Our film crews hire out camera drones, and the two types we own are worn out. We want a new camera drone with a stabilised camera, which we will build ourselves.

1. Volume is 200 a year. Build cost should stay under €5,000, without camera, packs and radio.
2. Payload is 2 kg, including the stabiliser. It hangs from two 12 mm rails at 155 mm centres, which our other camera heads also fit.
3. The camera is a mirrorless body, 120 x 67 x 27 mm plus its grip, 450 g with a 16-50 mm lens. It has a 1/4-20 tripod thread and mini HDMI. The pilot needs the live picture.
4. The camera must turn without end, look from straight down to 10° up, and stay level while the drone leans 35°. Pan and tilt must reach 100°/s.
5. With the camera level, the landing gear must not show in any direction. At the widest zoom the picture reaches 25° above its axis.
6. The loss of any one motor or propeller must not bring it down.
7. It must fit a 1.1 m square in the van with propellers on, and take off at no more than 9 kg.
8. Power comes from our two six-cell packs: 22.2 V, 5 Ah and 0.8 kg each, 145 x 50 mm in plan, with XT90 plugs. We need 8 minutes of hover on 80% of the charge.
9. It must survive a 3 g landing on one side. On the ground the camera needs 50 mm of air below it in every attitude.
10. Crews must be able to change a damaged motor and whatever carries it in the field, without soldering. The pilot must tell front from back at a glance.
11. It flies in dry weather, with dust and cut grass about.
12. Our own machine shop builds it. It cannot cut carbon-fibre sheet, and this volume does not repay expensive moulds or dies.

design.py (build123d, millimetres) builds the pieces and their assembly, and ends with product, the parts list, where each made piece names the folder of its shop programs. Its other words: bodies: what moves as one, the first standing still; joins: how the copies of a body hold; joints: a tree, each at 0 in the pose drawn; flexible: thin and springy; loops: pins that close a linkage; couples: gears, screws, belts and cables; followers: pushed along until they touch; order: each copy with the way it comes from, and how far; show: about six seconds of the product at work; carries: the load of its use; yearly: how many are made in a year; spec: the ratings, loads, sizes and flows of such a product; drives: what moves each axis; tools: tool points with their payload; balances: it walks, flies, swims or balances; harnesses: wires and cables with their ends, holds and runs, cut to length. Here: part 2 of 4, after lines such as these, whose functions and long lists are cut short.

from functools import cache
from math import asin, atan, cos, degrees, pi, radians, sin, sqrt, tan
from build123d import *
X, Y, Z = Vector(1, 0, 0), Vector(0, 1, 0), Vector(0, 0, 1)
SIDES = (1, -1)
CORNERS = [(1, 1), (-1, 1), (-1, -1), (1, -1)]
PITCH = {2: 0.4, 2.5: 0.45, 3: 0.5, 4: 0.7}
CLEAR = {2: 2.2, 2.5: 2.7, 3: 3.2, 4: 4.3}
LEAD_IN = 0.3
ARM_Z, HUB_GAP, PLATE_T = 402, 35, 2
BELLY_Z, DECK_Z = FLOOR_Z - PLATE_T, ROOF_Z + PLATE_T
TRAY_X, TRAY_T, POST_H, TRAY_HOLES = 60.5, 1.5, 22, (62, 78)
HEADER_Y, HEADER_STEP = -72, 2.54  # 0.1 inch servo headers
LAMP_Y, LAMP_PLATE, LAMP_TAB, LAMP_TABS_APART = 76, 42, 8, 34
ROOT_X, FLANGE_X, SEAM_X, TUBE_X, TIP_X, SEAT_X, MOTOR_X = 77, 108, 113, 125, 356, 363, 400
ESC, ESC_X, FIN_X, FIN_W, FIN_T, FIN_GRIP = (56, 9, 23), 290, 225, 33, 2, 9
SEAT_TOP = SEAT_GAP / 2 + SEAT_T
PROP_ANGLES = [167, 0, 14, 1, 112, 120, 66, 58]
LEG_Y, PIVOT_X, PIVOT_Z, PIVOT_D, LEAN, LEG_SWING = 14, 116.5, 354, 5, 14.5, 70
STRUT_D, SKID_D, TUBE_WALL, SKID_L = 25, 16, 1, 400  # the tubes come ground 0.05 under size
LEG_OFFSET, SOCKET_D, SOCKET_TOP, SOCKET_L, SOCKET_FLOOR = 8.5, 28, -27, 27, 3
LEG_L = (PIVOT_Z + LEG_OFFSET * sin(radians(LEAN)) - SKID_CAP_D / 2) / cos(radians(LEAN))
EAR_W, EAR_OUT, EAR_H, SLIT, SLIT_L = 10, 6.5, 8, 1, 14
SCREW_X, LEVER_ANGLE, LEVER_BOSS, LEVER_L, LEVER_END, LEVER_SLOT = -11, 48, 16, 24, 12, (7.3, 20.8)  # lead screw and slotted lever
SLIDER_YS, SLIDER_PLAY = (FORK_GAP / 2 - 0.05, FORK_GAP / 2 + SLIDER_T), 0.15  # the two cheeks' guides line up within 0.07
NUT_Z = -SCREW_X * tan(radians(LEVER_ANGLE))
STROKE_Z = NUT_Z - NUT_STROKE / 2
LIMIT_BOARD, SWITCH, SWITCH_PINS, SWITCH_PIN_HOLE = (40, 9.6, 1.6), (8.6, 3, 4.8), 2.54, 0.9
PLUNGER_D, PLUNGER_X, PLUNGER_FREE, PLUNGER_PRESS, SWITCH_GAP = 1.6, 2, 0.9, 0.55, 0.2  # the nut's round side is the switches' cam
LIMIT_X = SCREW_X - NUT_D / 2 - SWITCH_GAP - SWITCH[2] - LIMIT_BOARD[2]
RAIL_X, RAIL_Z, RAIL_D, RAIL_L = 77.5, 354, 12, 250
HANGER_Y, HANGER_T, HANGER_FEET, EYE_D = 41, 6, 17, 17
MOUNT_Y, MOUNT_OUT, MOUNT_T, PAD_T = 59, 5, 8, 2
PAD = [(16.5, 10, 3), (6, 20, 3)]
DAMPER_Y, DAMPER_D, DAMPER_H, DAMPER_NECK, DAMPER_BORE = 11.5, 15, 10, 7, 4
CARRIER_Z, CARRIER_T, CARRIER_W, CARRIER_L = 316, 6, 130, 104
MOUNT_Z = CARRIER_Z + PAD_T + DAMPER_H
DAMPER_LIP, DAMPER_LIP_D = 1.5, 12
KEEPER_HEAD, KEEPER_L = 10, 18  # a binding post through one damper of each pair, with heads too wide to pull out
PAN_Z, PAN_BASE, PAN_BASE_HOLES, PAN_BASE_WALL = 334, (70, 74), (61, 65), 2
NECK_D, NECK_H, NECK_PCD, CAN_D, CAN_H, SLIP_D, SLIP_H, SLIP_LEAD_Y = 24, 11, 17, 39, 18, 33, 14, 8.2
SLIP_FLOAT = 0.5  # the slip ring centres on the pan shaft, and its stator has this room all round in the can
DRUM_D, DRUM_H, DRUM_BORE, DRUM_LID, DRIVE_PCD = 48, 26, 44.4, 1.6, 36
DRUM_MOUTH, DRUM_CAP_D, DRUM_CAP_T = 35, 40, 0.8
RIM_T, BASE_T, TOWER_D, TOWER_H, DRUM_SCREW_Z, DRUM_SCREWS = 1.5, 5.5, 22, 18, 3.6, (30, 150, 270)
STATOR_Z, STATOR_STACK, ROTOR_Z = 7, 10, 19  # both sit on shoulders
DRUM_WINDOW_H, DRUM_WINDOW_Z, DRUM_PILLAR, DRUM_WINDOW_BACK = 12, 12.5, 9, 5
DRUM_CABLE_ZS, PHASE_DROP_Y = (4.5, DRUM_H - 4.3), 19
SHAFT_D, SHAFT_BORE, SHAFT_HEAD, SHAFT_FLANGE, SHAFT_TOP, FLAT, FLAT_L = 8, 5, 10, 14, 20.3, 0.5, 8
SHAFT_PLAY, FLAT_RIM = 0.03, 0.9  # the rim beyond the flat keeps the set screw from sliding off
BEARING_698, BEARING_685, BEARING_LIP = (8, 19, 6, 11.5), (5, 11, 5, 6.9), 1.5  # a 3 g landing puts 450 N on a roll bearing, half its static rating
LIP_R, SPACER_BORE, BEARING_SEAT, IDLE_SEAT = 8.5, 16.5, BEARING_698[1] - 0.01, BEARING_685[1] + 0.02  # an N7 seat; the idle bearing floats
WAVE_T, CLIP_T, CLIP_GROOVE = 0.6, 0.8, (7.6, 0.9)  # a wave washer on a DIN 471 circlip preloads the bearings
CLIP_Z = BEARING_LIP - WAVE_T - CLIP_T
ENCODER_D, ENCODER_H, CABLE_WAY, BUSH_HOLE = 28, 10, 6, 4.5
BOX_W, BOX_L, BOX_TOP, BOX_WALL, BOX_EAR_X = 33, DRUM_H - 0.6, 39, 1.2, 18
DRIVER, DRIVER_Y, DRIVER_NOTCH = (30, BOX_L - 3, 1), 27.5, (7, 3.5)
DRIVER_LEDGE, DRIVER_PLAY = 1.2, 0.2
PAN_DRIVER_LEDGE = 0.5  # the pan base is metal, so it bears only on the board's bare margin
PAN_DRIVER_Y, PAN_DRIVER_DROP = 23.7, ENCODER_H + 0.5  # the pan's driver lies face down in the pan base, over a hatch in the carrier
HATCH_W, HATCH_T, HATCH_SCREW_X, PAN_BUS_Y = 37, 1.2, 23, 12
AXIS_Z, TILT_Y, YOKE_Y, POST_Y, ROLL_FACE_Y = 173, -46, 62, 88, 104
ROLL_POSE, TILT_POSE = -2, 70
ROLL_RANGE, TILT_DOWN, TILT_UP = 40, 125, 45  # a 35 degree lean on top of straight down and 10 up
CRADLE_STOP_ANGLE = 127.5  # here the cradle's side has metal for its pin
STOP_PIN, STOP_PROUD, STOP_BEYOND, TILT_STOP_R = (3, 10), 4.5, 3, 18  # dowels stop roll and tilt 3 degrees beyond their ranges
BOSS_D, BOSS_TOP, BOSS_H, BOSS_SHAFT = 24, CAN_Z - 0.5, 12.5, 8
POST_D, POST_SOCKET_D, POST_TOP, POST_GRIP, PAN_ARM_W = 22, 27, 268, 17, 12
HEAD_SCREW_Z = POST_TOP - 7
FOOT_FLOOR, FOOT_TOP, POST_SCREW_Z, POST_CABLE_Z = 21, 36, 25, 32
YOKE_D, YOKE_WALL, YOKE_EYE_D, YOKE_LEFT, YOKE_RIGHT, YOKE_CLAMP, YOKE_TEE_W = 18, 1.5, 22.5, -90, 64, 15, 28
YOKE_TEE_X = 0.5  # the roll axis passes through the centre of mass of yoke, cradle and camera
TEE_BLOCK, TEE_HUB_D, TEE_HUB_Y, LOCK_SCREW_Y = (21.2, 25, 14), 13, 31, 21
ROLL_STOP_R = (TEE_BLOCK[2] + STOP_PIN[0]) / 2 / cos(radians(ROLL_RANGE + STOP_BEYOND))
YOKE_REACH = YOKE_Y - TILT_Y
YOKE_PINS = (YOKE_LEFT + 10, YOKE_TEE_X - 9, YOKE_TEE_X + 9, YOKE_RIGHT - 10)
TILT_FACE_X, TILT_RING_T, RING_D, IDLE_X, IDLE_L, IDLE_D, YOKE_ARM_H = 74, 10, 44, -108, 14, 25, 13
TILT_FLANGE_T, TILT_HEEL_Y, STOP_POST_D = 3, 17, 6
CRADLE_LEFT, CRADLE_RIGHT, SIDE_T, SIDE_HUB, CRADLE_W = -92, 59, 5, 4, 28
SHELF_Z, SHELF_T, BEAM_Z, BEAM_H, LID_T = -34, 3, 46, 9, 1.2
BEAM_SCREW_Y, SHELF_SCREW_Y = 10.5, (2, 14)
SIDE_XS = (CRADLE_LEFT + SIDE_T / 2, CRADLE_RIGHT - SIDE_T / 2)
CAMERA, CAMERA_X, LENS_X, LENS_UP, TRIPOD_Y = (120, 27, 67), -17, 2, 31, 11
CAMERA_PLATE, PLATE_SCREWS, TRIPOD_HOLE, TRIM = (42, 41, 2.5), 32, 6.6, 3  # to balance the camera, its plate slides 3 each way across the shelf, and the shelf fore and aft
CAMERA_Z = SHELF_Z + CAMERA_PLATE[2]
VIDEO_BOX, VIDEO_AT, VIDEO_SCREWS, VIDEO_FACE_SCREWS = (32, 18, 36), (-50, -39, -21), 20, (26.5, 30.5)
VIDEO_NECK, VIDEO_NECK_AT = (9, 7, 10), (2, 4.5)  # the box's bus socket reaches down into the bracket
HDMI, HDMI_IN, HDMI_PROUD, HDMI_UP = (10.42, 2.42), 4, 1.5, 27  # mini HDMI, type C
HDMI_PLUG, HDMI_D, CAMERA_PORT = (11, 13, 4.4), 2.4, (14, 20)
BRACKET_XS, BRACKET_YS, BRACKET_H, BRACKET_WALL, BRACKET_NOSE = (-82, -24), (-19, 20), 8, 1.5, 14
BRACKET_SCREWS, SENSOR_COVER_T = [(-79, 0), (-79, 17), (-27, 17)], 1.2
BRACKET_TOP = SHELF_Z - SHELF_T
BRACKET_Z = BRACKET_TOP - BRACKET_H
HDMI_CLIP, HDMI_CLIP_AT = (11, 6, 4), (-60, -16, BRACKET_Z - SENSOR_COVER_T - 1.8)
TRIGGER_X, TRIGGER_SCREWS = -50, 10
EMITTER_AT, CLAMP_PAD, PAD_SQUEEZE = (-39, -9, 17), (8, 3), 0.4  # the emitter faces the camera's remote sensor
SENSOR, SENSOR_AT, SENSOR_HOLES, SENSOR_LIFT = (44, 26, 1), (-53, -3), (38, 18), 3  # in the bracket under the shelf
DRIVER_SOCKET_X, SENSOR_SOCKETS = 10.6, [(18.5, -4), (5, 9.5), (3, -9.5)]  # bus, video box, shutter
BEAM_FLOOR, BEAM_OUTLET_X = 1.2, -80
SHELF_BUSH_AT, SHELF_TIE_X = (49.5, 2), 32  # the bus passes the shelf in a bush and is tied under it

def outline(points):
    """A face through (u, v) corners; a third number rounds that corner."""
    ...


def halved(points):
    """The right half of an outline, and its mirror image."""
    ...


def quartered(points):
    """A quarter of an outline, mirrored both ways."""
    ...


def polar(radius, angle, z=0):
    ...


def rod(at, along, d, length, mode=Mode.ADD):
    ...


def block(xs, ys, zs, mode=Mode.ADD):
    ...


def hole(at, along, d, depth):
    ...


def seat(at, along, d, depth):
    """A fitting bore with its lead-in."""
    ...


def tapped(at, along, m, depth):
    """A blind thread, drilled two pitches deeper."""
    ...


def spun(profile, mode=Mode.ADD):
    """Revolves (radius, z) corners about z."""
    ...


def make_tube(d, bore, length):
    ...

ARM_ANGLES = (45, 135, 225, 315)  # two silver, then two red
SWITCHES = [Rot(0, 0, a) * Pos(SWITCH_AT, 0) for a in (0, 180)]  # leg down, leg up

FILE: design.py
def make_rail_hanger():
    top, foot = BELLY_Z - RAIL_Z, HANGER_FEET / 2
    with BuildPart() as hanger:
        with BuildSketch(Plane.XZ):
            add(outline(halved([(3.5, -EYE_D / 2 - 1, 2), (EYE_D / 2, -4, 4), (EYE_D / 2, 5, 4), (7, 11, 4), (foot + 3, top - 5, 4), (foot + 3, top), (foot - 3, top), (foot - 3, top - 5), (1.7, 12), (1.7, 8.5, 1.6)])))
        extrude(amount=HANGER_T / 2, both=True)
        seat((0, -HANGER_T / 2, 0), Y, RAIL_D + 0.1, HANGER_T)
        hole((0, 0, 0), -Z, 3, EYE_D)
        for s in SIDES:
            tapped((s * foot, 0, top), -Z, 2.5, 5)
    return hanger.part


def make_gimbal_mount():
    """The origin is on the rail; x points outward."""
    low = MOUNT_Z - RAIL_Z
    with BuildPart() as mount:
        with BuildSketch(Plane.XY.offset(low)):
            with Locations((MOUNT_OUT, 0)):
                add(outline(quartered(PAD)))
                with GridLocations(0, 2 * DAMPER_Y, 1, 2):
                    Circle(DAMPER_NECK / 2, mode=Mode.SUBTRACT)
        extrude(amount=PAD_T)
        extrude(Plane.XZ * outline([(-9, low + PAD_T), (9.5, low + PAD_T), (9.5, 9, 5), (-9, 9, 5)]), MOUNT_T / 2, both=True)
        seat((0, -MOUNT_T / 2, 0), Y, RAIL_D + 0.1, MOUNT_T)
        hole((0, -MOUNT_T / 2, low / 2 - 1), Y, 9, MOUNT_T)
        hole((0, 0, 0), X, 3, EYE_D)
    return mount.part


def make_damper():
    half, neck, lip = DAMPER_H / 2, DAMPER_NECK / 2, DAMPER_LIP_D / 2
    side = [(DAMPER_BORE / 2, half + PAD_T + DAMPER_LIP), (lip - 0.7, half + PAD_T + DAMPER_LIP), (lip, half + PAD_T + 0.8), (lip, half + PAD_T), (neck, half + PAD_T), (neck, half), (neck + 2, half), (DAMPER_D / 2, 2, 3)]
    with BuildPart() as damper:
        spun(side + [(r, -z, *f) for r, z, *f in side[::-1]])
    return damper.part


def make_keeper(d, length, tap=0):
    with BuildPart() as keeper:
        spun([(0, -length), (d / 2, -length), (d / 2, 0), (KEEPER_HEAD / 2, 0), (KEEPER_HEAD / 2, 1, 0.7), (0, 1)])
        block((-0.4, 0.4), (-KEEPER_HEAD, KEEPER_HEAD), (0.5, 1), Mode.SUBTRACT)
        if tap:
            hole((0, 0, -length), Z, tap, 8)
    return keeper.part


PADS = [(sx * (RAIL_X + MOUNT_OUT), sy * MOUNT_Y) for sx, sy in CORNERS]
NECK_HOLES = [polar(NECK_PCD / 2, a) for a in DRUM_SCREWS]
DRIVE_HOLES = [polar(DRIVE_PCD / 2, a) for a in ARM_ANGLES]
PAN_BASE_SCREWS = [(sx * PAN_BASE_HOLES[0] / 2, sy * PAN_BASE_HOLES[1] / 2) for sx, sy in CORNERS]
HATCH_SCREWS = [(s * HATCH_SCREW_X, PAN_DRIVER_Y) for s in SIDES]


def make_carrier():
    w, h = CARRIER_W / 2, CARRIER_L / 2
    with BuildPart() as carrier:
        with BuildSketch():
            add(outline(quartered([(w, h - 10, 3.5), (w + 8, h), (w + 8, h + 9, 2), (w - 2, h + 9, 3), (30, h - 4, 3), (24, PAN_BASE[1] / 2, 3.5)])))
            with GridLocations(109, 20, 2, 4):
                RectangleRounded(14, 16, 3.5, mode=Mode.SUBTRACT)
            with GridLocations(80, 38, 2, 2):
                RectangleRounded(8, 33, 3.5, mode=Mode.SUBTRACT)
            with Locations((0, -9)), GridLocations(47, 0, 2, 1):
                RectangleRounded(16, 30, 4, mode=Mode.SUBTRACT)
            with Locations((0, PAN_DRIVER_Y)):
                RectangleRounded(HATCH_W, DRIVER[1] + 2 * DRIVER_PLAY, 3.3, mode=Mode.SUBTRACT)
            with GridLocations(94, 94, 2, 2):
                Circle(CLEAR[2.5] / 2, mode=Mode.SUBTRACT)
        extrude(amount=CARRIER_T)
        with BuildSketch():
            with Locations(*PADS):
                add(outline(quartered(PAD)))
                with GridLocations(0, 2 * DAMPER_Y, 1, 2):
                    Circle(DAMPER_NECK / 2, mode=Mode.SUBTRACT)
        extrude(amount=PAD_T)
        hole((0, 0, 0), Z, SHAFT_D + 1, CARRIER_T)
        hole((0, SLIP_LEAD_Y, 0), Z, BUSH_HOLE, CARRIER_T)
        for p in NECK_HOLES:
            hole(p, Z, CLEAR[2.5], CARRIER_T)
            hole(p + Z * CARRIER_T, -Z, 5, 3)
        for x, y in PAN_BASE_SCREWS + HATCH_SCREWS:
            hole((x, y, 0), Z, 2.5, CARRIER_T)
        with BuildSketch(Plane.XY.offset(CARRIER_T)):
            with Locations((0, 13)):
                SlotOverall(15, 7, rotation=90)  # cable trough
        extrude(amount=PAD_T - CARRIER_T, mode=Mode.SUBTRACT)
    return carrier.part


def make_pan_base():
    """The origin is the pan drive's mounting face. The driver's board lies in a rebate behind the encoder."""
    high, ledge = PAN_Z - CARRIER_Z - CARRIER_T, DRIVER[0] / 2 - PAN_DRIVER_LEDGE
    w, h = (size / 2 - PAN_BASE_WALL for size in PAN_BASE)
    with BuildPart() as base:
        with BuildSketch():
            RectangleRounded(*PAN_BASE, 5)
            Circle(ENCODER_D / 2 + 0.5, mode=Mode.SUBTRACT)
            with Locations((0, PHASE_DROP_Y / 2)):
                SlotCenterToCenter(PHASE_DROP_Y, CABLE_WAY + 1, rotation=90, mode=Mode.SUBTRACT)
            with Locations(*DRIVE_HOLES, *PAN_BASE_SCREWS):
                Circle(CLEAR[2.5] / 2, mode=Mode.SUBTRACT)
        extrude(amount=-high)
        room = [(w - 11, -h, 4), (w, 11 - h, 4), (w, PAN_DRIVER_Y - 5, 4), (ledge, PAN_DRIVER_Y - 5, 1), (ledge, h, 3.3)]
        extrude(Plane.XY.offset(-high) * outline(halved(room)), high - PAN_BASE_WALL, mode=Mode.SUBTRACT)
        with BuildSketch(Plane.XY.offset(-high)):
            with Locations((0, PAN_DRIVER_Y)):
                RectangleRounded(DRIVER[0] + 2 * DRIVER_PLAY, DRIVER[1] + 2 * DRIVER_PLAY, 1.6)
        extrude(amount=high - PAN_DRIVER_DROP, mode=Mode.SUBTRACT)
        block((0, PAN_BASE[0]), (PAN_BUS_Y - 2, PAN_BUS_Y + 2), (-high, 4 - high), Mode.SUBTRACT)  # the bus leaves here
        for x, y in PAN_BASE_SCREWS:
            hole((x, y, 0), -Z, 5, 5)
    return base.part


def make_pan_hatch():
    """Closes the carrier under the pan's driver; its two fingers hold the board in its rebate. The origin is on the carrier's underside."""
    front, back, edge, finger = -DRIVER[1] / 2, DRIVER[1] / 2 + 1.5, DRIVER[0] / 2, PAN_Z - PAN_DRIVER_DROP - DRIVER[2] - CARRIER_Z
    with BuildPart() as hatch:
        with BuildSketch():
            add(outline(halved([(HATCH_W / 2 + 2, front, 2), (HATCH_W / 2 + 2, back, 2)])))
            SlotCenterToCenter(2 * HATCH_SCREW_X, 7)
            with GridLocations(2 * HATCH_SCREW_X, 0, 2, 1):
                Circle(CLEAR[2.5] / 2 + 0.1, mode=Mode.SUBTRACT)
        extrude(amount=-HATCH_T)
        for s in SIDES:
            extrude(Plane.XZ * outline([(s * x, z) for x, z in ((edge - DRIVER_LEDGE, 0), (edge + 2, 0), (edge, finger - 1), (edge, finger), (edge - DRIVER_LEDGE, finger))]), 5, both=True)
    return hatch.part


def make_slip_ring_can():
    with BuildPart() as can:
        spun([(0, 0), (CAN_D / 2, 0), (CAN_D / 2, CAN_H - 0.6), (CAN_D / 2 - 0.6, CAN_H), (NECK_D / 2, CAN_H, 1), (NECK_D / 2, CAN_H + NECK_H), (0, CAN_H + NECK_H)])
        seat((0, 0, 0), Z, SLIP_D + 2 * SLIP_FLOAT, SLIP_H + 2)
        hole((0, 0, 0), Z, SHAFT_D + 1, CAN_H + NECK_H)
        hole((0, SLIP_LEAD_Y, 0), Z, BUSH_HOLE, CAN_H + NECK_H)
        for p in NECK_HOLES:
            tapped(p + Z * (CAN_H + NECK_H), -Z, 2.5, 6)
    return can.part


# ---- gimbal drive ----

def make_drive_base():
    with BuildPart() as base:
        spigot, shoulder = DRUM_BORE / 2 - 0.03, TOWER_D / 2 + 1.2
        spun([(LIP_R, 0), (DRUM_D / 2, 0), (DRUM_D / 2, RIM_T), (spigot, RIM_T), (spigot, BASE_T - LEAD_IN), (spigot - LEAD_IN, BASE_T), (shoulder, BASE_T),
              (shoulder, STATOR_Z), (TOWER_D / 2, STATOR_Z), (TOWER_D / 2, TOWER_H - LEAD_IN), (TOWER_D / 2 - LEAD_IN, TOWER_H), (LIP_R, TOWER_H)])
        seat((0, 0, TOWER_H), -Z, BEARING_SEAT, TOWER_H - BEARING_LIP)
        for p in DRIVE_HOLES:
            hole(p, Z, 2.5, BASE_T)
        for angle in DRUM_SCREWS:
            tapped(polar(DRUM_BORE / 2, angle, DRUM_SCREW_Z), polar(-1, angle), 2, 5)
        with BuildSketch(Plane.XY.offset(BASE_T)):
            with Locations((0, DRUM_D / 2)):
                SlotOverall(23, CABLE_WAY, rotation=90)  # way for the phase leads
        extrude(amount=RIM_T + 0.5 - BASE_T, mode=Mode.SUBTRACT)
        hole((0, PHASE_DROP_Y, 0), Z, BUSH_HOLE, BASE_T)  # the pan's leads go down here
    return base.part


def drum_shell(ends, flank):
    """ends: the sides in y where windows start beside a pillar; flank: from which y to which they run round both flanks."""
    spun([(0, RIM_T), (DRUM_D / 2, RIM_T), (DRUM_D / 2, DRUM_H - 0.8), (DRUM_D / 2 - 0.8, DRUM_H), (0, DRUM_H)])
    seat((0, 0, RIM_T), Z, DRUM_BORE, DRUM_H - DRUM_LID - RIM_T)
    hole((0, 0, DRUM_H), -Z, DRUM_MOUTH, DRUM_LID)  # the bus is led into the shaft through here, before the cap goes on
    hole((0, 0, DRUM_H), -Z, DRUM_CAP_D + 0.3, DRUM_CAP_T)
    for angle in DRUM_SCREWS:
        hole((0, 0, DRUM_SCREW_Z), polar(1, angle), CLEAR[2], DRUM_D)
    for plane, spans, ways in ((Plane.XZ, BESIDE_PILLAR, [Y * s for s in ends]), (Plane.YZ, flank, [X, -X])):
        with BuildSketch(plane) as windows:
            for start, stop in spans:
                with Locations(((start + stop) / 2, DRUM_WINDOW_Z)):
                    RectangleRounded(stop - start, DRUM_WINDOW_H, 2.2)
        for toward in ways:
            extrude(windows.sketch, DRUM_D, dir=toward, mode=Mode.SUBTRACT)


BESIDE_PILLAR = [(4 - DRUM_D / 2, -DRUM_PILLAR / 2), (DRUM_PILLAR / 2, DRUM_D / 2 - 4)]


def make_drum():
    """For roll and tilt: two long windows, and a closed back under the driver."""
    with BuildPart() as drum:
        drum_shell([-1], [(BESIDE_PILLAR[0][0], DRUM_WINDOW_BACK)])
        for z in DRUM_CABLE_ZS:
            hole((0, 0, z), Y, BUSH_HOLE, DRUM_D)  # cable ways under the driver
    return drum.part


def make_pan_drum():
    """Four windows between four pillars."""
    with BuildPart() as drum:
        drum_shell(SIDES, BESIDE_PILLAR)
    return drum.part


def make_drum_cap():
    with BuildPart() as cap:
        rod((0, 0, 0), Z, DRUM_CAP_D, DRUM_CAP_T)
    return cap.part


def make_drive_shaft(length, hollow=True, lock_z=None):
    """length: how far it stands out of the mounting face; lock_z: where a screw's tip enters its wall."""
    r, head, land, flange = (SHAFT_D - SHAFT_PLAY) / 2, (SHAFT_HEAD - SHAFT_PLAY) / 2, BEARING_698[3] / 2 - 0.25, SHAFT_FLANGE / 2
    floor, wide = CLIP_GROOVE[0] / 2, CLIP_GROOVE[1]
    with BuildPart() as shaft:
        spun([(0, -length), (r - LEAD_IN, -length), (r, LEAD_IN - length), (r, TOWER_H), (land, TOWER_H), (land, TOWER_H + 0.3), (flange, TOWER_H + 0.3),
              (flange, ROTOR_Z), (head, ROTOR_Z), (head, SHAFT_TOP), (0, SHAFT_TOP)])
        spun([(floor, CLIP_Z), (flange, CLIP_Z), (flange, CLIP_Z + wide), (floor, CLIP_Z + wide)], Mode.SUBTRACT)
        block((SHAFT_D / 2 - FLAT, SHAFT_D), (-r, r), (FLAT_RIM - length, FLAT_L - length), Mode.SUBTRACT)
        block((SHAFT_HEAD / 2 - FLAT, SHAFT_D), (-r, r), (ROTOR_Z, SHAFT_TOP), Mode.SUBTRACT)
        if hollow:
            hole((0, 0, -length), Z, SHAFT_BORE, length + SHAFT_TOP)
        else:
            tapped((0, 0, -length), Z, 4, 8)
        if lock_z:
            hole((0, 0, lock_z), -X, 3.1, SHAFT_D)
    return shaft.part


PAN_SHAFT, ROLL_SHAFT, TILT_SHAFT = PAN_Z - BOSS_TOP + BOSS_SHAFT, ROLL_FACE_Y - YOKE_Y - YOKE_D / 2 - 2, TILT_FACE_X - CRADLE_RIGHT + SIDE_T


def make_pan_shaft():
    return make_drive_shaft(PAN_SHAFT, hollow=False)


def make_roll_shaft():
    return make_drive_shaft(ROLL_SHAFT, lock_z=YOKE_Y + LOCK_SCREW_Y - ROLL_FACE_Y)


def make_tilt_shaft():
    return make_drive_shaft(TILT_SHAFT)


def make_bearing_spacer():
    return make_tube(BEARING_698[1] - 0.1, SPACER_BORE, TOWER_H - BEARING_LIP - 2 * BEARING_698[2])


def make_shaft_bush():
    """Lines each mouth of a hollow shaft."""
    r = SHAFT_BORE / 2 + 0.015
    with BuildPart() as bush:
        spun([(2.1, -3), (r, -3), (r, 0), (3.75, 0), (3.75, 0.6), (2.1, 0.6, 1.3)])
    return bush.part


def make_encoder_case():
    """Its pilot centres it in the drive's base."""
    pilot = LIP_R - 0.015
    with BuildPart() as case:
        spun([(5.4, -ENCODER_H), (ENCODER_D / 2 - 0.6, -ENCODER_H), (ENCODER_D / 2, 0.6 - ENCODER_H), (ENCODER_D / 2, 0), (pilot, 0), (pilot, 1), (7.3, 1), (7.3, -0.3), (5.4, -0.3)])
    return case.part


def make_drive_rotor():
    with BuildPart() as rotor:
        spun([(0, ROTOR_Z), (17.9, ROTOR_Z), (17.9, STATOR_Z), (21, STATOR_Z), (21, SHAFT_TOP - 1), (19.5, SHAFT_TOP), (0, SHAFT_TOP)])
        with BuildSketch():
            RegularPolygon(20.9, 24)
        extrude(amount=SHAFT_TOP, mode=Mode.INTERSECT)
        with BuildSketch():
            Circle(SHAFT_HEAD / 2)
            with Locations((SHAFT_HEAD - FLAT, 0)):
                Rectangle(SHAFT_HEAD, SHAFT_HEAD, mode=Mode.SUBTRACT)
        extrude(amount=SHAFT_TOP, mode=Mode.SUBTRACT)
    return rotor.part


def make_driver_box():
    with BuildPart() as box:
        block((-BOX_W / 2, BOX_W / 2), (10, BOX_TOP), (0, BOX_L))
        for s in SIDES:
            rod((s * BOX_EAR_X, BOX_TOP, BOX_L / 2), -Y, 5.4, 9)
            hole((s * BOX_EAR_X, BOX_TOP, BOX_L / 2), -Y, 1.7, 7)
        with BuildSketch():
            Circle(DRUM_D / 2 + BOX_WALL)
            add(outline([(0, 0), (80, 30), (-80, 30)]), mode=Mode.INTERSECT)
        extrude(amount=2 * DRUM_SCREW_Z)
        block((BOX_WALL - BOX_W / 2, BOX_W / 2 - BOX_WALL), (DRIVER_Y, BOX_TOP), (BOX_WALL, BOX_L - BOX_WALL), Mode.SUBTRACT)
        block((DRIVER_LEDGE - DRIVER[0] / 2, DRIVER[0] / 2 - DRIVER_LEDGE), (0, BOX_TOP), (BOX_WALL, BOX_L - BOX_WALL), Mode.SUBTRACT)
        block((-CABLE_WAY / 2 - 0.5, CABLE_WAY / 2 + 0.5), (DRIVER_Y + 1, BOX_TOP - 2), (0, BOX_WALL), Mode.SUBTRACT)
        block((-CABLE_WAY / 2, CABLE_WAY / 2), (BOX_TOP - 4, BOX_TOP), (BOX_L / 2, BOX_L), Mode.SUBTRACT)  # cable notch
        hole((0, 0, 0), Z, DRUM_D, DRUM_H)
        for angle in DRUM_SCREWS[:2]:
            hole((0, 0, DRUM_SCREW_Z), polar(1, angle), 2.4, DRUM_D)
    return box.part


def make_driver_lid():
    with BuildPart() as lid:
        with BuildSketch(Plane.XZ.offset(-BOX_TOP)):
            with Locations((0, BOX_L / 2)):
                Rectangle(BOX_W, BOX_L)
                SlotCenterToCenter(2 * BOX_EAR_X, 5.4)
                with GridLocations(2 * BOX_EAR_X, 0, 2, 1):
                    Circle(1.2, mode=Mode.SUBTRACT)
        extrude(amount=-BOX_WALL)
        for s in SIDES:  # two fingers hold the board on its ledges
            block((s * (DRIVER[0] / 2 - DRIVER_LEDGE), s * DRIVER[0] / 2), (DRIVER_Y + DRIVER[2], BOX_TOP), (BOX_L / 2 - 5, BOX_L / 2 + 5))
    return lid.part


def make_driver_board():
    with BuildPart() as board:
        with BuildSketch():
            RectangleRounded(*DRIVER[:2], 1)
            with GridLocations(0, DRIVER[1], 1, 2):
                RectangleRounded(DRIVER_NOTCH[0], 2 * DRIVER_NOTCH[1], 1, mode=Mode.SUBTRACT)
        extrude(amount=DRIVER[2])
    return board.part


def drive_face(place, depth, reach, bore=SHAFT_D + 1):
    """Room for a drive's encoder, lead and shaft, and its four screws, in the link that carries it."""
    plane = Plane(place)
    into = -plane.z_dir
    seat(plane.origin, into, ENCODER_D + 1, ENCODER_H + 0.5)
    hole(plane.origin, into, bore, depth)
    extrude(plane * outline(halved([(CABLE_WAY / 2, 0), (CABLE_WAY / 2, reach, 2.5)])), -4, mode=Mode.SUBTRACT)
    for p in DRIVE_HOLES:
        hole(plane.from_local_coords(p), into, CLEAR[2.5], depth)
        hole(plane.from_local_coords(p - Z * 7), into, 5, depth - 7)


# ---- gimbal links ----

def make_pan_arm():
    low, foot = BOSS_TOP - BOSS_H, POST_TOP - POST_GRIP
    knee, heel = BOSS_D / 2 + 3, POST_Y - POST_SOCKET_D / 2 - 3
    with BuildPart() as arm:
        with BuildSketch(Plane.XY.offset(foot)) as plan:
            Circle(BOSS_D / 2)
            Rectangle(PAN_ARM_W, POST_Y, align=(Align.CENTER, Align.MIN))
            with Locations((0, POST_Y)):
                Circle(POST_SOCKET_D / 2)
            fillet([v for v in plan.vertices() if 1 < v.Y < POST_Y - 1], 5.5)
        extrude(amount=BOSS_TOP - foot)
        side = [(-20, BOSS_TOP), (knee + 6, BOSS_TOP, 6), (heel, POST_TOP + 4, 6), (110, POST_TOP + 4), (110, foot), (heel - 4, foot, 6), (knee, low, 6), (-20, low)]
        extrude(Plane.YZ * outline(side), POST_SOCKET_D, both=True, mode=Mode.INTERSECT)
        for floor, far in ((foot, heel), (POST_TOP + 1, POST_Y)):  # cable way
            extrude(Plane.XY.offset(floor) * outline(halved([(3.25, 5.5, 3.2), (3.25, far, 3.2)])), BOSS_TOP - floor, mode=Mode.SUBTRACT)
        seat((0, POST_Y, foot), Z, POST_D + 0.1, POST_GRIP)
        hole((0, POST_Y, foot), Z, POST_D - 4, 2 * POST_GRIP)
        seat((0, 0, BOSS_TOP), -Z, SHAFT_D, BOSS_SHAFT)
        hole((0, 0, low), Z, CLEAR[4], BOSS_H)
        hole((0, 0, low), Z, 8.2, 2.5)
        hole((0, 0, BOSS_TOP - BOSS_SHAFT / 2), X, 3, BOSS_D)
        hole((-POST_SOCKET_D, POST_Y, HEAD_SCREW_Z), X, 2.5, 2 * POST_SOCKET_D)
    return arm.part


def make_post():
    """The origin is level with the roll axis."""
    with BuildPart() as post:
        rod((0, 0, FOOT_FLOOR), Z, POST_D, POST_TOP - AXIS_Z - FOOT_FLOOR)
        hole((0, 0, 0), Z, POST_D - 2 * TUBE_WALL, POST_TOP)
        hole((-POST_D, 0, POST_SCREW_Z), X, 2.1, 2 * POST_D)
        hole((-POST_D, 0, HEAD_SCREW_Z - AXIS_Z), X, 2.6, 2 * POST_D)
        hole((0, 0, POST_CABLE_Z), Y, BUSH_HOLE, POST_D)
    return post.part


ROLL_DRIVE = Location(Plane((0, ROLL_FACE_Y - POST_Y, 0), x_dir=-X, z_dir=Y))
TILT_DRIVE = Location(Plane((TILT_FACE_X, 0, 0), x_dir=-Z, z_dir=X))
STOP_HOLE = STOP_PIN[0] - 0.02
TILT_STOP_SPREAD = (TILT_DOWN + TILT_UP) / 2 + STOP_BEYOND + 2 * degrees(asin(STOP_PIN[0] / 2 / TILT_STOP_R))
TILT_MIDDLE = (TILT_DOWN - TILT_UP) / 2
CRADLE_STOP, *TILT_STOPS = (tuple(polar(TILT_STOP_R, CRADLE_STOP_ANGLE + a))[:2] for a in (0, TILT_MIDDLE - TILT_STOP_SPREAD, TILT_MIDDLE + TILT_STOP_SPREAD))  # y and z


def make_roll_housing():
    """The origin is where the post's axis meets the roll axis."""
    deep, half = ROLL_FACE_Y - POST_Y, POST_SOCKET_D / 2
    with BuildPart() as housing:
        with BuildSketch(Plane.XZ) as face:
            Circle(RING_D / 2)
            Rectangle(POST_SOCKET_D, FOOT_TOP, align=(Align.CENTER, Align.MIN))
            fillet([v for v in face.vertices() if 1 < v.Y < FOOT_TOP - 1], 3.2)
        extrude(amount=-deep)
        rod((0, 0, FOOT_FLOOR - 2), Z, POST_SOCKET_D, FOOT_TOP - FOOT_FLOOR + 2)
        seat((0, 0, FOOT_TOP), -Z, POST_D + 0.1, FOOT_TOP - FOOT_FLOOR)
        drive_face(ROLL_DRIVE, deep, FOOT_TOP + 4, TEE_HUB_D + 1)
        hole((0, 0, -ROLL_STOP_R), Y, STOP_HOLE, deep)
        hole((0, 0, POST_CABLE_Z), Y, BUSH_HOLE, deep)
        hole((-half, 0, POST_SCREW_Z), X, 2, 2 * half)
    return housing.part


def make_yoke_tee():
    """Its hub reaches into the roll housing and takes 20 mm of the shaft; its block meets the roll stop."""
    w, back, high = TEE_BLOCK
    with BuildPart() as tee:
        rod((-YOKE_TEE_W / 2, 0, 0), X, YOKE_EYE_D, YOKE_TEE_W)
        block((-w / 2, w / 2), (0, back), (-high / 2, high / 2))
        rod((0, 0, 0), Y, TEE_HUB_D, TEE_HUB_Y)
        seat((YOKE_TEE_W / 2, 0, 0), -X, YOKE_D + 0.1, YOKE_TEE_W)
        seat((0, TEE_HUB_Y, 0), -Y, SHAFT_D, TEE_HUB_Y)
        hole((0, 0, 0), -Y, CABLE_WAY, YOKE_EYE_D)  # the bus is turned into the tube through here
        hole((0, ROLL_FACE_Y - YOKE_Y - ROLL_SHAFT + FLAT_L / 2, 0), -X, 3, w)
        hole((0, LOCK_SCREW_Y, 0), X, 3, w)
        for x in YOKE_PINS[1:3]:
            hole((x - YOKE_TEE_X, 0, 0), Z, 2, YOKE_EYE_D)
    return tee.part

def make_tee_plug():
    with BuildPart() as plug:
        spun([(0, -2.1), (CABLE_WAY / 2 + 0.1, -2.1), (CABLE_WAY / 2 + 0.1, 0), (4.5, 0), (4.5, 1.2, 0.8), (0, 1.2)])
    return plug.part


def make_yoke_tube():
    with BuildPart() as tube:
        rod((YOKE_LEFT, 0, 0), X, YOKE_D, YOKE_RIGHT - YOKE_LEFT)
        hole((YOKE_LEFT, 0, 0), X, YOKE_D - 2 * YOKE_WALL, YOKE_RIGHT - YOKE_LEFT)
        hole((YOKE_TEE_X, -YOKE_D, 0), Y, CABLE_WAY, 2 * YOKE_D)
        for x in YOKE_PINS:
            hole((x, 0, 0), Z, 2.1, YOKE_D)
    return tube.part


def yoke_arm(end_d, plan, window, pin_x):
    with BuildSketch(Plane.YZ) as side:
        Circle(end_d / 2)
        Rectangle(YOKE_REACH, YOKE_ARM_H, align=(Align.MIN, Align.CENTER))
        with Locations((YOKE_REACH, 0)):
            Circle(YOKE_EYE_D / 2)
        fillet([v for v in side.vertices() if abs(v.Y) > 1], 6)
    extrude(side.sketch, 120, both=True)
    extrude(outline(plan), end_d, both=True, mode=Mode.INTERSECT)
    extrude(Plane.YZ * outline([(y, z, 3.4) for y, z in ((window[0], -3.5), (window[1], -3.5), (window[1], 3.5), (window[0], 3.5))]), 120, both=True, mode=Mode.SUBTRACT)
    hole((-120, YOKE_REACH, 0), X, YOKE_D + 0.1, 240)
    hole((pin_x, YOKE_REACH, 0), Z, 2, YOKE_EYE_D)


def make_idle_arm():
    """The origin of the yoke's arms is where the roll and tilt axes cross."""
    inner, clamp = IDLE_X + IDLE_L, YOKE_LEFT + YOKE_CLAMP
    with BuildPart() as arm:
        yoke_arm(IDLE_D, [(IDLE_X, -30), (inner, -30), (inner, 14), (inner - 4, 20, 6), (inner - 4, 52, 8), (clamp - 7, 88, 6), (clamp, 95), (clamp, 130), (YOKE_LEFT, 130), (YOKE_LEFT, 88, 10), (IDLE_X, 48, 6)], (22, 46), YOKE_PINS[0])
        seat((IDLE_X, 0, 0), X, IDLE_SEAT, IDLE_L - 2)
        hole((IDLE_X, 0, 0), X, 9, IDLE_L)
    return arm.part


def make_tilt_arm():
    """It ends in a thin flange, out of which the encoder stands free between the posts of the two stop pins."""
    inner, clamp = TILT_FACE_X - TILT_RING_T, YOKE_RIGHT - YOKE_CLAMP
    with BuildPart() as arm:
        yoke_arm(RING_D, [(TILT_FACE_X, -30), (inner, -30), (inner, 62, 8), (clamp + 7, 88, 6), (clamp, 95), (clamp, 130), (YOKE_RIGHT, 130), (YOKE_RIGHT, 90, 10), (TILT_FACE_X, 58, 6)], (42, 57), YOKE_PINS[3])
        drive_face(TILT_DRIVE, TILT_RING_T, BOX_TOP + 9)
        with BuildSketch(Plane.YZ.offset(inner)):
            with Locations((TILT_HEEL_Y, 0)):
                Rectangle(RING_D, RING_D + 2, align=(Align.MAX, Align.CENTER))
            with Locations(*TILT_STOPS):
                Circle(STOP_POST_D / 2, mode=Mode.SUBTRACT)
        extrude(amount=TILT_RING_T - TILT_FLANGE_T, mode=Mode.SUBTRACT)
        for y, z in TILT_STOPS:
            hole((inner, y, z), X, STOP_HOLE, TILT_RING_T)
    return arm.part


def make_idle_cap():
    plug = IDLE_SEAT / 2 + 0.015
    with BuildPart() as cap:
        spun([(0, 9), (5, 9), (5, 7), (6.5, 7), (7.2, 6.3), (7.2, 0), (plug, 0), (plug, -6), (plug - 0.2, -6.6), (0, -6.6)])
        hole((0, 0, -6.6), Z, 8.5, 10)
    return cap.part


def cradle_side(x):
    w = CRADLE_W / 2
    extrude(Plane.YZ.offset(x) * outline([(-w, BEAM_Z), (-w, -10, 8), (-2, SHELF_Z + 6, 6), (-2, SHELF_Z), (18, SHELF_Z), (18, SHELF_Z + 8, 6), (w, -12, 8), (w, BEAM_Z)]), SIDE_T)
    extrude(Plane.YZ.offset(x) * outline(halved([(7, 12, 4), (7, BEAM_Z - 6, 4)])), SIDE_T, mode=Mode.SUBTRACT)
    hole((x, 4, -19), X, 11, SIDE_T)
    for s in SIDES:
        tapped((x + SIDE_T / 2, s * BEAM_SCREW_Y, BEAM_Z), -Z, 2, 7)
    for y in SHELF_SCREW_Y:
        tapped((x + SIDE_T / 2, y, SHELF_Z), Z, 2.5, 6)


def make_idle_side():
    with BuildPart() as side:
        cradle_side(CRADLE_LEFT)
        seat((CRADLE_LEFT, 0, 0), X, BEARING_685[0], SIDE_T)
    return side.part


def make_drive_side():
    with BuildPart() as side:
        cradle_side(CRADLE_RIGHT - SIDE_T)
        rod((CRADLE_RIGHT, 0, 0), X, 14, SIDE_HUB)
        seat((CRADLE_RIGHT + SIDE_HUB, 0, 0), -X, SHAFT_D, SIDE_T + SIDE_HUB)
        hole((SIDE_XS[1], 0, 0), -Y, 3, CRADLE_W)
        hole((CRADLE_RIGHT, *CRADLE_STOP), -X, STOP_HOLE, SIDE_T)
    return side.part


BEAM_SCREWS = [(x, s * BEAM_SCREW_Y) for x in SIDE_XS for s in SIDES]
SHELF_SCREWS = [(x, y) for x in SIDE_XS for y in SHELF_SCREW_Y]
VIDEO_HOLES = [(VIDEO_AT[0] + s * VIDEO_SCREWS / 2, VIDEO_AT[1]) for s in SIDES]
VIDEO_FACE_HOLES = [(sx * VIDEO_FACE_SCREWS[0] / 2, -VIDEO_BOX[1] / 2, (VIDEO_BOX[2] + sz * VIDEO_FACE_SCREWS[1]) / 2) for sx, sz in CORNERS]
VIDEO_PORT = Plane((0, -VIDEO_BOX[1] / 2 - HDMI_PROUD, HDMI_UP), x_dir=X, z_dir=-Y)
CAMERA_SOCKET = Plane((CAMERA_X - LENS_X + CAMERA[0] / 2, CAMERA_PORT[0] - TRIPOD_Y, CAMERA_PORT[1]), x_dir=-Z, z_dir=X)
PLATE_HOLES = [(LENS_X + s * PLATE_SCREWS / 2, TRIPOD_Y) for s in SIDES]
SIGHT_HOLES = [(LENS_X - 2, 32), (LENS_X + 17, 32)]
SENSOR_SCREWS = [(s * SENSOR_HOLES[0] / 2, s * SENSOR_HOLES[1] / 2) for s in SIDES]
SENSOR_PLACE = Pos(*SENSOR_AT, BRACKET_TOP - SENSOR_LIFT) * Rot(180, 0, 0)
BUS_Y, SHUTTER_X = SENSOR_AT[1] - SENSOR_SOCKETS[0][1], SENSOR_AT[0] + SENSOR_SOCKETS[2][0]
TRIGGER_HOLES = [(TRIGGER_X - 12, s * TRIGGER_SCREWS / 2) for s in SIDES]
CLAMP_PAD_AT = (TRIGGER_X - 4, 5, CAMERA_Z + CAMERA[2] + CLAMP_PAD[1] - PAD_SQUEEZE)


def make_camera_shelf():
    with BuildPart() as shelf:
        with BuildSketch():
            add(outline([(CRADLE_LEFT, -4), (CRADLE_RIGHT, -4), (CRADLE_RIGHT, 21, 3), (40, 39, 4), (-22, 39, 8), (CRADLE_LEFT, 21, 3)]))
            with Locations(*SHELF_SCREWS):
                SlotCenterToCenter(2 * TRIM, CLEAR[2.5], rotation=90, mode=Mode.SUBTRACT)
            with Locations(*BRACKET_SCREWS):
                Circle(2.5 / 2, mode=Mode.SUBTRACT)
            with Locations(SHELF_BUSH_AT):
                Circle(BUSH_HOLE / 2, mode=Mode.SUBTRACT)
            with Locations((SHELF_TIE_X, BUS_Y + 3.5)):
                Circle(CLEAR[3] / 2, mode=Mode.SUBTRACT)
            for places, d in ((PLATE_HOLES, CLEAR[2.5]), (SIGHT_HOLES, 3.5), ([(LENS_X, TRIPOD_Y)], TRIPOD_HOLE)):
                with Locations(*places):
                    SlotCenterToCenter(2 * TRIM, d, mode=Mode.SUBTRACT)  # under the camera's plate
        extrude(amount=SHELF_T)
    return shelf.part


def make_camera_plate():
    """Keeps the balance while the camera is off."""
    with BuildPart() as plate:
        with BuildSketch():
            with Locations((LENS_X, CAMERA_PLATE[1] / 2 - 2)):
                RectangleRounded(*CAMERA_PLATE[:2], 2)
            for places, d in ((PLATE_HOLES, 2.5), (SIGHT_HOLES, 3.5), ([(LENS_X, TRIPOD_Y)], TRIPOD_HOLE)):  # the last: 1/4-20 UNC tripod screw
                with Locations(*places):
                    Circle(d / 2, mode=Mode.SUBTRACT)
        extrude(amount=CAMERA_PLATE[2])
    return plate.part


def beam_plan():
    return outline([(x, y, 2) for x, y in ((CRADLE_LEFT, -CRADLE_W / 2), (CRADLE_RIGHT, -CRADLE_W / 2), (CRADLE_RIGHT, CRADLE_W / 2), (CRADLE_LEFT, CRADLE_W / 2))])


def make_cradle_beam():
    with BuildPart() as beam:
        extrude(beam_plan(), BEAM_H)
        with BuildSketch(Plane.XY.offset(BEAM_FLOOR)):
            with Locations(((CRADLE_LEFT + CRADLE_RIGHT) / 2, 0)):
                RectangleRounded(CRADLE_RIGHT - CRADLE_LEFT - 2 * SIDE_T, CRADLE_W - 3, 4)
        extrude(amount=BEAM_H, mode=Mode.SUBTRACT)
        for x, y in BEAM_SCREWS:
            hole((x, y, 0), Z, CLEAR[2], BEAM_H)
        hole((EMITTER_AT[0], EMITTER_AT[1] - 1.5, 0), Z, CLEAR[3], BEAM_FLOOR)
        block((BEAM_OUTLET_X - 2.5, BEAM_OUTLET_X + 2.5), (0, CRADLE_W), (BEAM_H - 5, BEAM_H), Mode.SUBTRACT)
        with BuildSketch():
            with Locations(*[(x - 7, y) for x, y in TRIGGER_HOLES]):
                SlotCenterToCenter(14, 2.4)
        extrude(amount=BEAM_FLOOR, mode=Mode.SUBTRACT)
    return beam.part


def make_sensor_board():
    with BuildPart() as board:
        with BuildSketch():
            RectangleRounded(*SENSOR[:2], 1)
            with Locations(*SENSOR_SCREWS):
                Circle(CLEAR[2] / 2, mode=Mode.SUBTRACT)
        extrude(amount=SENSOR[2])
    return board.part


def make_cradle_lid():
    with BuildPart() as lid:
        with BuildSketch():
            add(beam_plan())
            with Locations(*BEAM_SCREWS):
                Circle(CLEAR[2] / 2, mode=Mode.SUBTRACT)
            with Locations(*[(x - 7, y) for x, y in TRIGGER_HOLES]):
                SlotCenterToCenter(14, 4.6, mode=Mode.SUBTRACT)
        extrude(amount=LID_T)
    return lid.part


def make_camera_clamp():
    """Hangs from the beam, steadies the camera's top through a rubber pad, and holds the infrared emitter that works shutter and recording."""
    top, (x, y, z) = CLAMP_PAD_AT[2], EMITTER_AT
    with BuildPart() as clamp:
        block((TRIGGER_X - 16, TRIGGER_X + 18), (y, -y), (top, BEAM_Z))
        block((x - 6, x + 6), (y, -TRIM - 1), (z - 4, top))
        for k in (-1, 0, 1):
            hole((TRIGGER_X + 4 + 10 * k, y, top + 4), Y, 3.5, -2 * y)
        for screw in TRIGGER_HOLES:
            hole((*screw, BEAM_Z), -Z, 1.7, 6.2)
        hole(EMITTER_AT, Y, 3.1, -y)
    return clamp.part


def make_shutter_emitter():
    with BuildPart() as emitter:
        spun([(0, -1), (1.9, -1), (1.9, 0), (1.5, 0), (1.5, 4.4, 1.4), (0, 4.4)])
    return emitter.part


def hdmi_section(grow):
    w, h = (size / 2 + grow for size in HDMI)
    return outline(halved([(w - 1, -h), (w, 1 - h), (w, h)]))


def make_camera():
    """The origin is the tripod socket's mouth."""
    w, deep, high = CAMERA
    left, front = CAMERA_X - LENS_X - w / 2, -TRIPOD_Y
    with BuildPart() as camera:
        extrude(outline([(left, front + deep, 5), (left, front - 16, 9), (left + 24, front - 16, 9), (left + 26, front, 1), (left + w, front, 3), (left + w, front + deep, 3)]), high - 7)
        extrude(outline([(left, front + deep, 5), (left, front, 3), (left + w, front, 3), (left + w, front + deep, 3)]), high)
        chamfer(camera.edges().group_by(Axis.Z)[-1], 1)
        rod((0, front, LENS_UP), -Y, 60, 6)
        rod((left + 12, front - 8, high - 7), Z, 11, 3)  # shutter button
        hole((EMITTER_AT[0] - LENS_X, front, EMITTER_AT[2] - CAMERA_Z), Y, 6, 0.3)  # remote sensor
        for x in (12, 34):
            rod((left + x, front + deep - 8, high), Z, 15, 2.5)  # dials
        block((left + w - 28, left + w - 3), (front + deep, front + deep + 7), (high - 19, high - 2))  # eyepiece
        block((left + 36, left + w - 4), (front + deep, front + deep + 3), (3, 46))  # screen
        for x, s in ((left, -1), (left + w, 1)):
            rod((x + s, front + 8, high - 10), Y, 6, 2)  # strap lugs
            hole((x + 2 * s, front + 8, high - 10), Y, 2.4, 2)
        hole((0, 0, 0), Z, 6.35, 6)
        extrude(CAMERA_SOCKET * hdmi_section(0), -HDMI_IN, mode=Mode.SUBTRACT)
    return camera.part


def make_lens():
    with BuildPart() as lens:
        spun([(0, 0), (30.5, 0), (32.3, 2), (32.3, 13), (31.6, 13.5), (32.3, 14), (32.3, 27), (31, 29.5), (28.5, 29.5), (28, 28), (22, 28), (22, 33), (21, 34), (0, 34)])
        with BuildSketch(Plane.XY.offset(34)):
            with GridLocations(0, 25, 1, 2):
                SlotOverall(24, 8)  # the cap's finger grips
        extrude(amount=-2, mode=Mode.SUBTRACT)
    return lens.part


def make_video_box():
    """The origin is the middle of its foot."""
    w, deep, high = VIDEO_BOX
    with BuildPart() as box:
        Box(w, deep, high, align=(Align.CENTER, Align.CENTER, Align.MIN))
        fillet(box.edges().filter_by(Axis.Y), 2.5)
        chamfer(box.faces().sort_by(Axis.Y)[0].edges(), 0.6)
        with BuildSketch(Plane.XZ.offset(deep / 2 - 3)):  # seam of the cover
            with Locations((0, high / 2)):
                Rectangle(w + 1, high + 1)
                RectangleRounded(w - 0.6, high - 0.6, 2.2, mode=Mode.SUBTRACT)
        extrude(amount=0.3, mode=Mode.SUBTRACT)
        extrude(VIDEO_PORT * hdmi_section(1.3), -HDMI_IN, mode=Mode.SUBTRACT)
        with Locations((*VIDEO_NECK_AT, -VIDEO_NECK[2])):
            Box(*VIDEO_NECK, align=(Align.CENTER, Align.CENTER, Align.MIN))
            Box(6.6, 4.6, 6, mode=Mode.SUBTRACT)  # JST GH socket
        for p in VIDEO_FACE_HOLES:
            hole(p, Y, 2, 6)
        for s in SIDES:
            hole((s * VIDEO_SCREWS / 2, 0, 0), Z, 2.5, 6)
    return box.part


def make_video_socket():
    with BuildPart() as shell:
        extrude(hdmi_section(1.3), -HDMI_IN)
        extrude(hdmi_section(0), -HDMI_IN, mode=Mode.SUBTRACT)
    return shell.part


def make_hdmi_plug():
    """Angled; the origin is the socket's mouth, and the cable leaves toward -y."""
    w, length, thick = HDMI_PLUG
    with BuildPart() as plug:
        extrude(outline(halved([(2.2, -length), (2.8, 4 - length), (w / 2, 6 - length, 1.5), (w / 2, 1.5, 0.8)])), thick)
        chamfer(plug.edges().group_by(Axis.Z)[-1], 0.6)
        extrude(hdmi_section(0), -HDMI_IN)
    return plug.part


def make_video_bracket():
    """Screwed under the shelf. Its tray houses the sensor board, and its hollow nose rises to carry the video box."""
    (left, right), (front, back), (x, y, top), wall = BRACKET_XS, BRACKET_YS, VIDEO_AT, BRACKET_WALL
    half, tip, heel = VIDEO_BOX[0] / 2, y - VIDEO_BOX[1] / 2 + 1, y + VIDEO_BOX[1] / 2 + 2
    with BuildPart() as bracket:
        plan = [(left, back, 3), (left, front, 2), (x - half - 9, front, 3.3), (x - half, y + 3, 5), (x - half, tip, 2),
                (x + half, tip, 2), (x + half, front, 3.3), (right, front, 2), (right, back, 3)]
        extrude(Plane.XY.offset(BRACKET_Z) * outline(plan), top - BRACKET_Z)
        side = [(back, BRACKET_TOP), (front - 2, BRACKET_TOP, 5.5), (heel, top - 5, 5.5), (heel, top), (tip, top), (tip, top - BRACKET_NOSE, 2), (front - 3, BRACKET_Z), (back, BRACKET_Z)]
        extrude(Plane.YZ.offset(left) * outline(side), right - left, mode=Mode.INTERSECT)
        with BuildSketch(Plane.XY.offset(BRACKET_Z)):
            add(outline([(left + 6, back - wall, 2.2), (left + 6, front + wall, 2.2), (x - 5, front + wall), (x - 5, y), (x + 9, y), (x + 9, front + wall),
                         (right - wall, front + wall, 2.2), (right - wall, back - 6, 2.2), (right - 6, back - 6, 2), (right - 6, back - wall, 2.2)]))
        extrude(amount=BRACKET_H - SENSOR_LIFT, mode=Mode.SUBTRACT)
        with BuildSketch(Plane.XY.offset(BRACKET_Z)):
            with Locations(SENSOR_AT):  # clears the board's back, but for the two corners that are screwed down
                u, v = SENSOR[0] / 2 + 0.5, SENSOR[1] / 2 + 0.5
                corner = [(SENSOR_HOLES[0] / 2 - 2.5, -v, 2.2), (SENSOR_HOLES[0] / 2 - 2.5, 2.5 - SENSOR_HOLES[1] / 2, 2.5), (u, 2.5 - SENSOR_HOLES[1] / 2, 2.2), (u, v, 2.2)]
                add(outline(corner + [(-a, -b, r) for a, b, r in corner]))
        extrude(amount=BRACKET_H - wall, mode=Mode.SUBTRACT)
        with BuildSketch(Plane.XY.offset(BRACKET_Z)):
            with Locations((x, (tip + heel) / 2)):
                RectangleRounded(2 * (half - wall), heel - tip - 2 * wall, 3.3)
        extrude(amount=top - BRACKET_Z - wall, mode=Mode.SUBTRACT)
        for xs, ys in (((right - 3, right), (BUS_Y - 2.5, BUS_Y + 2.5)), ((SHUTTER_X - 2.5, SHUTTER_X + 2.5), (back - 3, back))):
            block(xs, ys, (BRACKET_Z, BRACKET_TOP - SENSOR_LIFT), Mode.SUBTRACT)  # cable notches
        with BuildSketch(Plane.XY.offset(top)):
            with Locations((x + VIDEO_NECK_AT[0], y + VIDEO_NECK_AT[1])):
                RectangleRounded(VIDEO_NECK[0] + 1.6, VIDEO_NECK[1] + 2, 2.2)
        extrude(amount=-wall, mode=Mode.SUBTRACT)
        for p in BRACKET_SCREWS + VIDEO_HOLES:
            hole((*p, BRACKET_Z), Z, CLEAR[2.5], top - BRACKET_Z)
        for p in SENSOR_SCREWS:
            hole((SENSOR_PLACE * Pos(p)).position, Z, 2, SENSOR_LIFT)
    return bracket.part


def make_sensor_cover():
    """Closes the bracket's tray; the HDMI cable is pressed into the clip beneath it."""
    (left, right), (front, back), (x, y, z), (length, wide, high) = BRACKET_XS, BRACKET_YS, HDMI_CLIP_AT, HDMI_CLIP
    under = BRACKET_Z - SENSOR_COVER_T
    with BuildPart() as cover:
        extrude(Plane.XY.offset(under) * outline([(left, front, 2), (right, front, 2), (right, back, 3), (left, back, 3)]), SENSOR_COVER_T)
        block((x - length / 2, x + length / 2), (y - wide / 2, y + wide / 2), (under - high, under))
        hole((x - length / 2, y, z), X, HDMI_D, length)
        block((x - length / 2, x + length / 2), (y - 0.4 * HDMI_D, y + 0.4 * HDMI_D), (under - high, z), Mode.SUBTRACT)
        for p in BRACKET_SCREWS:
            hole((*p, under), Z, CLEAR[2.5] + 0.2, SENSOR_COVER_T)
    return cover.part


# ---- where the copies stand ----

def facing(at, way):
    """At a point, with z along way: a screw's head points that way."""
    return Location(Plane(at, z_dir=way))


def each(frames, *places):
    return [frame * place for frame in frames for place in places]


def flat(points, z, way=Z):
    return [facing((*tuple(p)[:2], z), way) for p in points]


ARMS = [Rot(0, 0, a) * Pos(0, 0, ARM_Z) for a in ARM_ANGLES]
SEATS = each(ARMS, Pos(MOTOR_X, 0, 0), Pos(MOTOR_X, 0, 0) * Rot(180, 0, 0))  # upper, lower
MOTORS = each(SEATS, Pos(0, 0, SEAT_TOP))
BELLS = [m * Rot(0, 0, (a - ARM_ANGLES[k // 2]) * SIDES[k % 2]) for k, (m, a) in enumerate(zip(MOTORS, PROP_ANGLES))]
ESC_Y = (FIN_T + ESC[1]) / 2
ESCS = each(SEATS, Pos(ESC_X - MOTOR_X, ESC_Y, 0))
RETRACTS = [Pos(0, LEG_Y, PIVOT_Z) * Rot(0, 0, a) * Pos(PIVOT_X, 0, 0) for a in (0, 180)]
LEGS = each(RETRACTS, Rot(0, -LEAN, 0))
NUT = Pos(SCREW_X, 0, NUT_Z)
SLIDERS = each(RETRACTS, *[NUT * Rot(0, turn, 0) * facing((0, s * y, 0), Y * s) for y, turn in zip(SLIDER_YS, (LEVER_ANGLE, 0)) for s in SIDES])  # two in the lever, two in the cheeks
LIMITS = each(RETRACTS, Location(Plane((LIMIT_X, 0, STROKE_Z), x_dir=Z, z_dir=X)))
LIMIT_SWITCHES = each(LIMITS, *[place * Pos(0, 0, LIMIT_BOARD[2]) for place in SWITCHES])
PRESSED = (PLUNGER_PRESS, 0) * 2
PLUNGERS = [f * Pos(PLUNGER_X, 0, SWITCH[2] + PLUNGER_FREE - press) for f, press in zip(LIMIT_SWITCHES, PRESSED)]
TEES = each(LEGS, Pos(LEG_OFFSET, 0, -LEG_L))
EAR_Y = -SOCKET_D / 2 - EAR_OUT / 2
HANGERS = [Pos(sx * RAIL_X, sy * HANGER_Y, RAIL_Z) for sx, sy in CORNERS]
MOUNTS = [Pos(sx * RAIL_X, sy * MOUNT_Y, RAIL_Z) * Rot(0, 0, 90 - 90 * sx) for sx, sy in CORNERS]
RAILS = [Pos(s * RAIL_X, 0, RAIL_Z) for s in SIDES]
KEEPERS = [Pos(sx * (RAIL_X + MOUNT_OUT), sy * (MOUNT_Y - DAMPER_Y), MOUNT_Z + PAD_T + DAMPER_LIP) for sx, sy in CORNERS]
POST_FOOT = Pos(0, POST_Y, AXIS_Z)
YOKE = Pos(0, TILT_Y, AXIS_Z) * Rot(0, ROLL_POSE, 0) * Pos(-YOKE_TEE_X, 0, 0)
CROSS = YOKE * Pos(0, YOKE_REACH, 0)
YOKE_TEE = CROSS * Pos(YOKE_TEE_X, 0, 0)
CRADLE = YOKE * Rot(TILT_POSE, 0, 0)
BEAM = CRADLE * Pos(0, 0, BEAM_Z)
TRIPOD = CRADLE * Pos(LENS_X, TRIPOD_Y, CAMERA_Z)
DRIVES = [Pos(0, 0, PAN_Z), POST_FOOT * ROLL_DRIVE, YOKE * TILT_DRIVE]
DRIVERS = [Pos(0, PAN_DRIVER_Y, PAN_Z - PAN_DRIVER_DROP) * Rot(180, 0, 0), *each(DRIVES[1:], Pos(0, DRIVER_Y, BOX_L / 2) * Rot(-90, 0, 0))]
VIDEO = CRADLE * Pos(VIDEO_AT)
HDMI_PORTS = [VIDEO * Location(VIDEO_PORT), TRIPOD * Location(CAMERA_SOCKET)]
LAMP = Location(Plane((0, LAMP_Y + TRAY_T / 2, ARM_Z), x_dir=-X, z_dir=Y))
BEARING_ZS = (BEARING_LIP, TOWER_H - BEARING_698[2])
IDLE_BEARING = YOKE * facing((IDLE_X + IDLE_L - 2.2, 0, 0), -X)
STOP_PINS = [POST_FOOT * facing((0, -STOP_PROUD, -ROLL_STOP_R), Y), *[YOKE * facing((TILT_FACE_X - TILT_RING_T - STOP_PROUD, *p), X) for p in TILT_STOPS],
             CRADLE * facing((CRADLE_RIGHT + STOP_PROUD, *CRADLE_STOP), -X)]
PHASE_BUSH, GROMMET = (facing((0, DRUM_BORE / 2, z), Y) for z in DRUM_CABLE_ZS)
CABLE_BUSHES = [Pos(0, PHASE_DROP_Y, PAN_Z), *each(DRIVES[1:], PHASE_BUSH), Pos(0, SLIP_LEAD_Y, CARRIER_Z), POST_FOOT * facing((0, POST_D / 2 - TUBE_WALL, POST_CABLE_Z), Y)]
SERVO_STEP = 3.6
HEADER_XS = [(m - 3.5) * HEADER_STEP for m in range(8)]

# ---- the product ----

PLATE = {"material": "aluminium 7075-T6", "finish": "black anodised"}
RED = {"material": "aluminium 7075-T6", "finish": "#b3202f anodised"}
SILVER = {"material": "aluminium 7075-T6", "finish": "aluminium"}
BLACK = {"material": "aluminium 6061-T6", "finish": "black anodised"}
NYLON = {"material": "PA12", "finish": "black plastic"}
STAINLESS = {"material": "stainless steel 420", "finish": "stainless steel"}
RUBBER = {"material": "rubber EPDM", "finish": "black rubber"}
FITTINGS = ("arm root", "root collar", "tip collar", "motor seat", "seat tie")
# Every machine screw goes in with thread locker.
SCREWS = {"Motor screw": "ISO7380 M3x8", "Propeller screw": "ISO4762 M3x10", "Seat screw": "ISO4762 M3x25", "Tie screw": "ISO7380 M2.5x8", "Tube screw": "ISO7380 M2.5x5",
          "Lug screw": "ISO4762 M3x10", "Belly screw": "ISO7380 M3x8", "Deck screw": "ISO7380 M3x8", "Post screw": "ISO7380 M3x8", "Tray screw": "ISO7380 M3x8",
          "Mast screw": "ISO7380 M2.5x5", "Hanger screw": "ISO7380 M2.5x6", "Retract screw": "ISO7380 M3x12", "Bulkhead screw": "ISO7380 M3x8", "Cheek screw": "ISO4762 M2.5x20", "Pinch screw": "ISO4762 M2.5x10",
          "Lead clamp screw": "ISO4762 M2.5x16", "Rail set screw": "ISO4026 M3x4", "Pan base screw": "ISO4762 M2.5x12", "Can screw": "ISO4762 M2.5x8", "Pan drive screw": "ISO4762 M2.5x8",
          "Drive screw": "ISO4762 M2.5x12", "Drum screw": "ISO4762 M2x6", "Box screw": "TAPPING 2.2x6.5", "Shaft set screw": "ISO4026 M3x5", "Pan end screw": "ISO7380 M4x8",
          "Post head screw": "ISO4762 M2.5x5", "Post foot screw": "ISO4762 M2x4", "Yoke screw": "ISO4762 M2x4", "Shelf screw": "ISO7380 M2.5x8", "Beam screw": "ISO4762 M2x16",
          "Sensor screw": "ISO4762 M2x3", "Clamp screw": "TAPPING 2.2x6.5", "Tee lock screw": "ISO4762 M3x8", "Plate screw": "ISO7380 M2.5x5",
          "Hatch screw": "ISO7380 M2.5x6", "Tilt drive screw": "ISO4762 M2.5x8", "Bracket screw": "ISO7380 M2.5x12", "Video box screw": "ISO7380 M2.5x6", "Face screw": "ISO7045 M2x5"}
MOTOR_NAME = "brushless outrunner motor 4014, 400 KV, 30 A, 900 W, shaft 4"
TORQUE_MOTOR = "frameless gimbal torque motor 3510, outer rotor, 24 V, 6.3 ohm, 0.2 N m/A, 0.17 N m"
ENCODER_NAME = "hollow-shaft magnetic encoder 28, bore 8, 14 bit SSI, 3.3 V"
SLIP_NAME = "through-bore slip ring 33, bore 8, 8 circuits of 2 A"
N20_NAME = "micro metal gear motor N20 high power, 12 V, 330 rpm, with M4 lead screw cut to length and cross-drilled"
SWITCH_NAME = "ultra-subminiature microswitch 8.6 x 4.8 x 3, changeover, 30 V 1 A"
VIDEO_NAME = "HDMI camera interface with video transmitter, CAN, 25.2 V 2 W"
CARBON_TUBE = ("carbon-fibre epoxy", "#1c1c1e plastic")
DRUMS = ("Pan drum-1", "Drum-1", "Drum-2")


def made(kind, *names):
    return {name: {"folder": name.lower().replace(" ", "_"), **kind} for name in names}


def bought(name, material, finish, grams, *threads):
    return {"bought": name, "material": material, "finish": finish, "grams": grams, **({"threads": list(threads)} if threads else {})}


def thread(d, start, way, male=False, pitch=None):
    return {"male": male, "d": d, "pitch": pitch or PITCH[d], "from": Vector(start), "to": Vector(start) + way}


def spot(frame, *point):
    return [round(v, 3) for v in (frame * Pos(*point)).position]


def aim(frame, way):
    return [round(v, 6) for v in (frame * Pos(Vector(way).normalized())).position - frame.position]


def ids(name, k=0, count=1):
    """The copies of the k-th set."""
    return [f"{name}-{k * count + i + 1}" for i in range(count)]


def one(k, *names):
    return [f"{name}-{k + 1}" for name in names]


def fitting(name, k, per_colour=2):
    return [f"{('Silver', 'Red')[k // per_colour]} {name}-{k % per_colour + 1}"]


def put(copies, way=None, travel=20, frame=Location()):
    return {"put": copies, **({"from": aim(frame, way), "travel": travel} if way is not None else {})}


def group(name, *steps):
    return {"group": name, "steps": list(steps)}
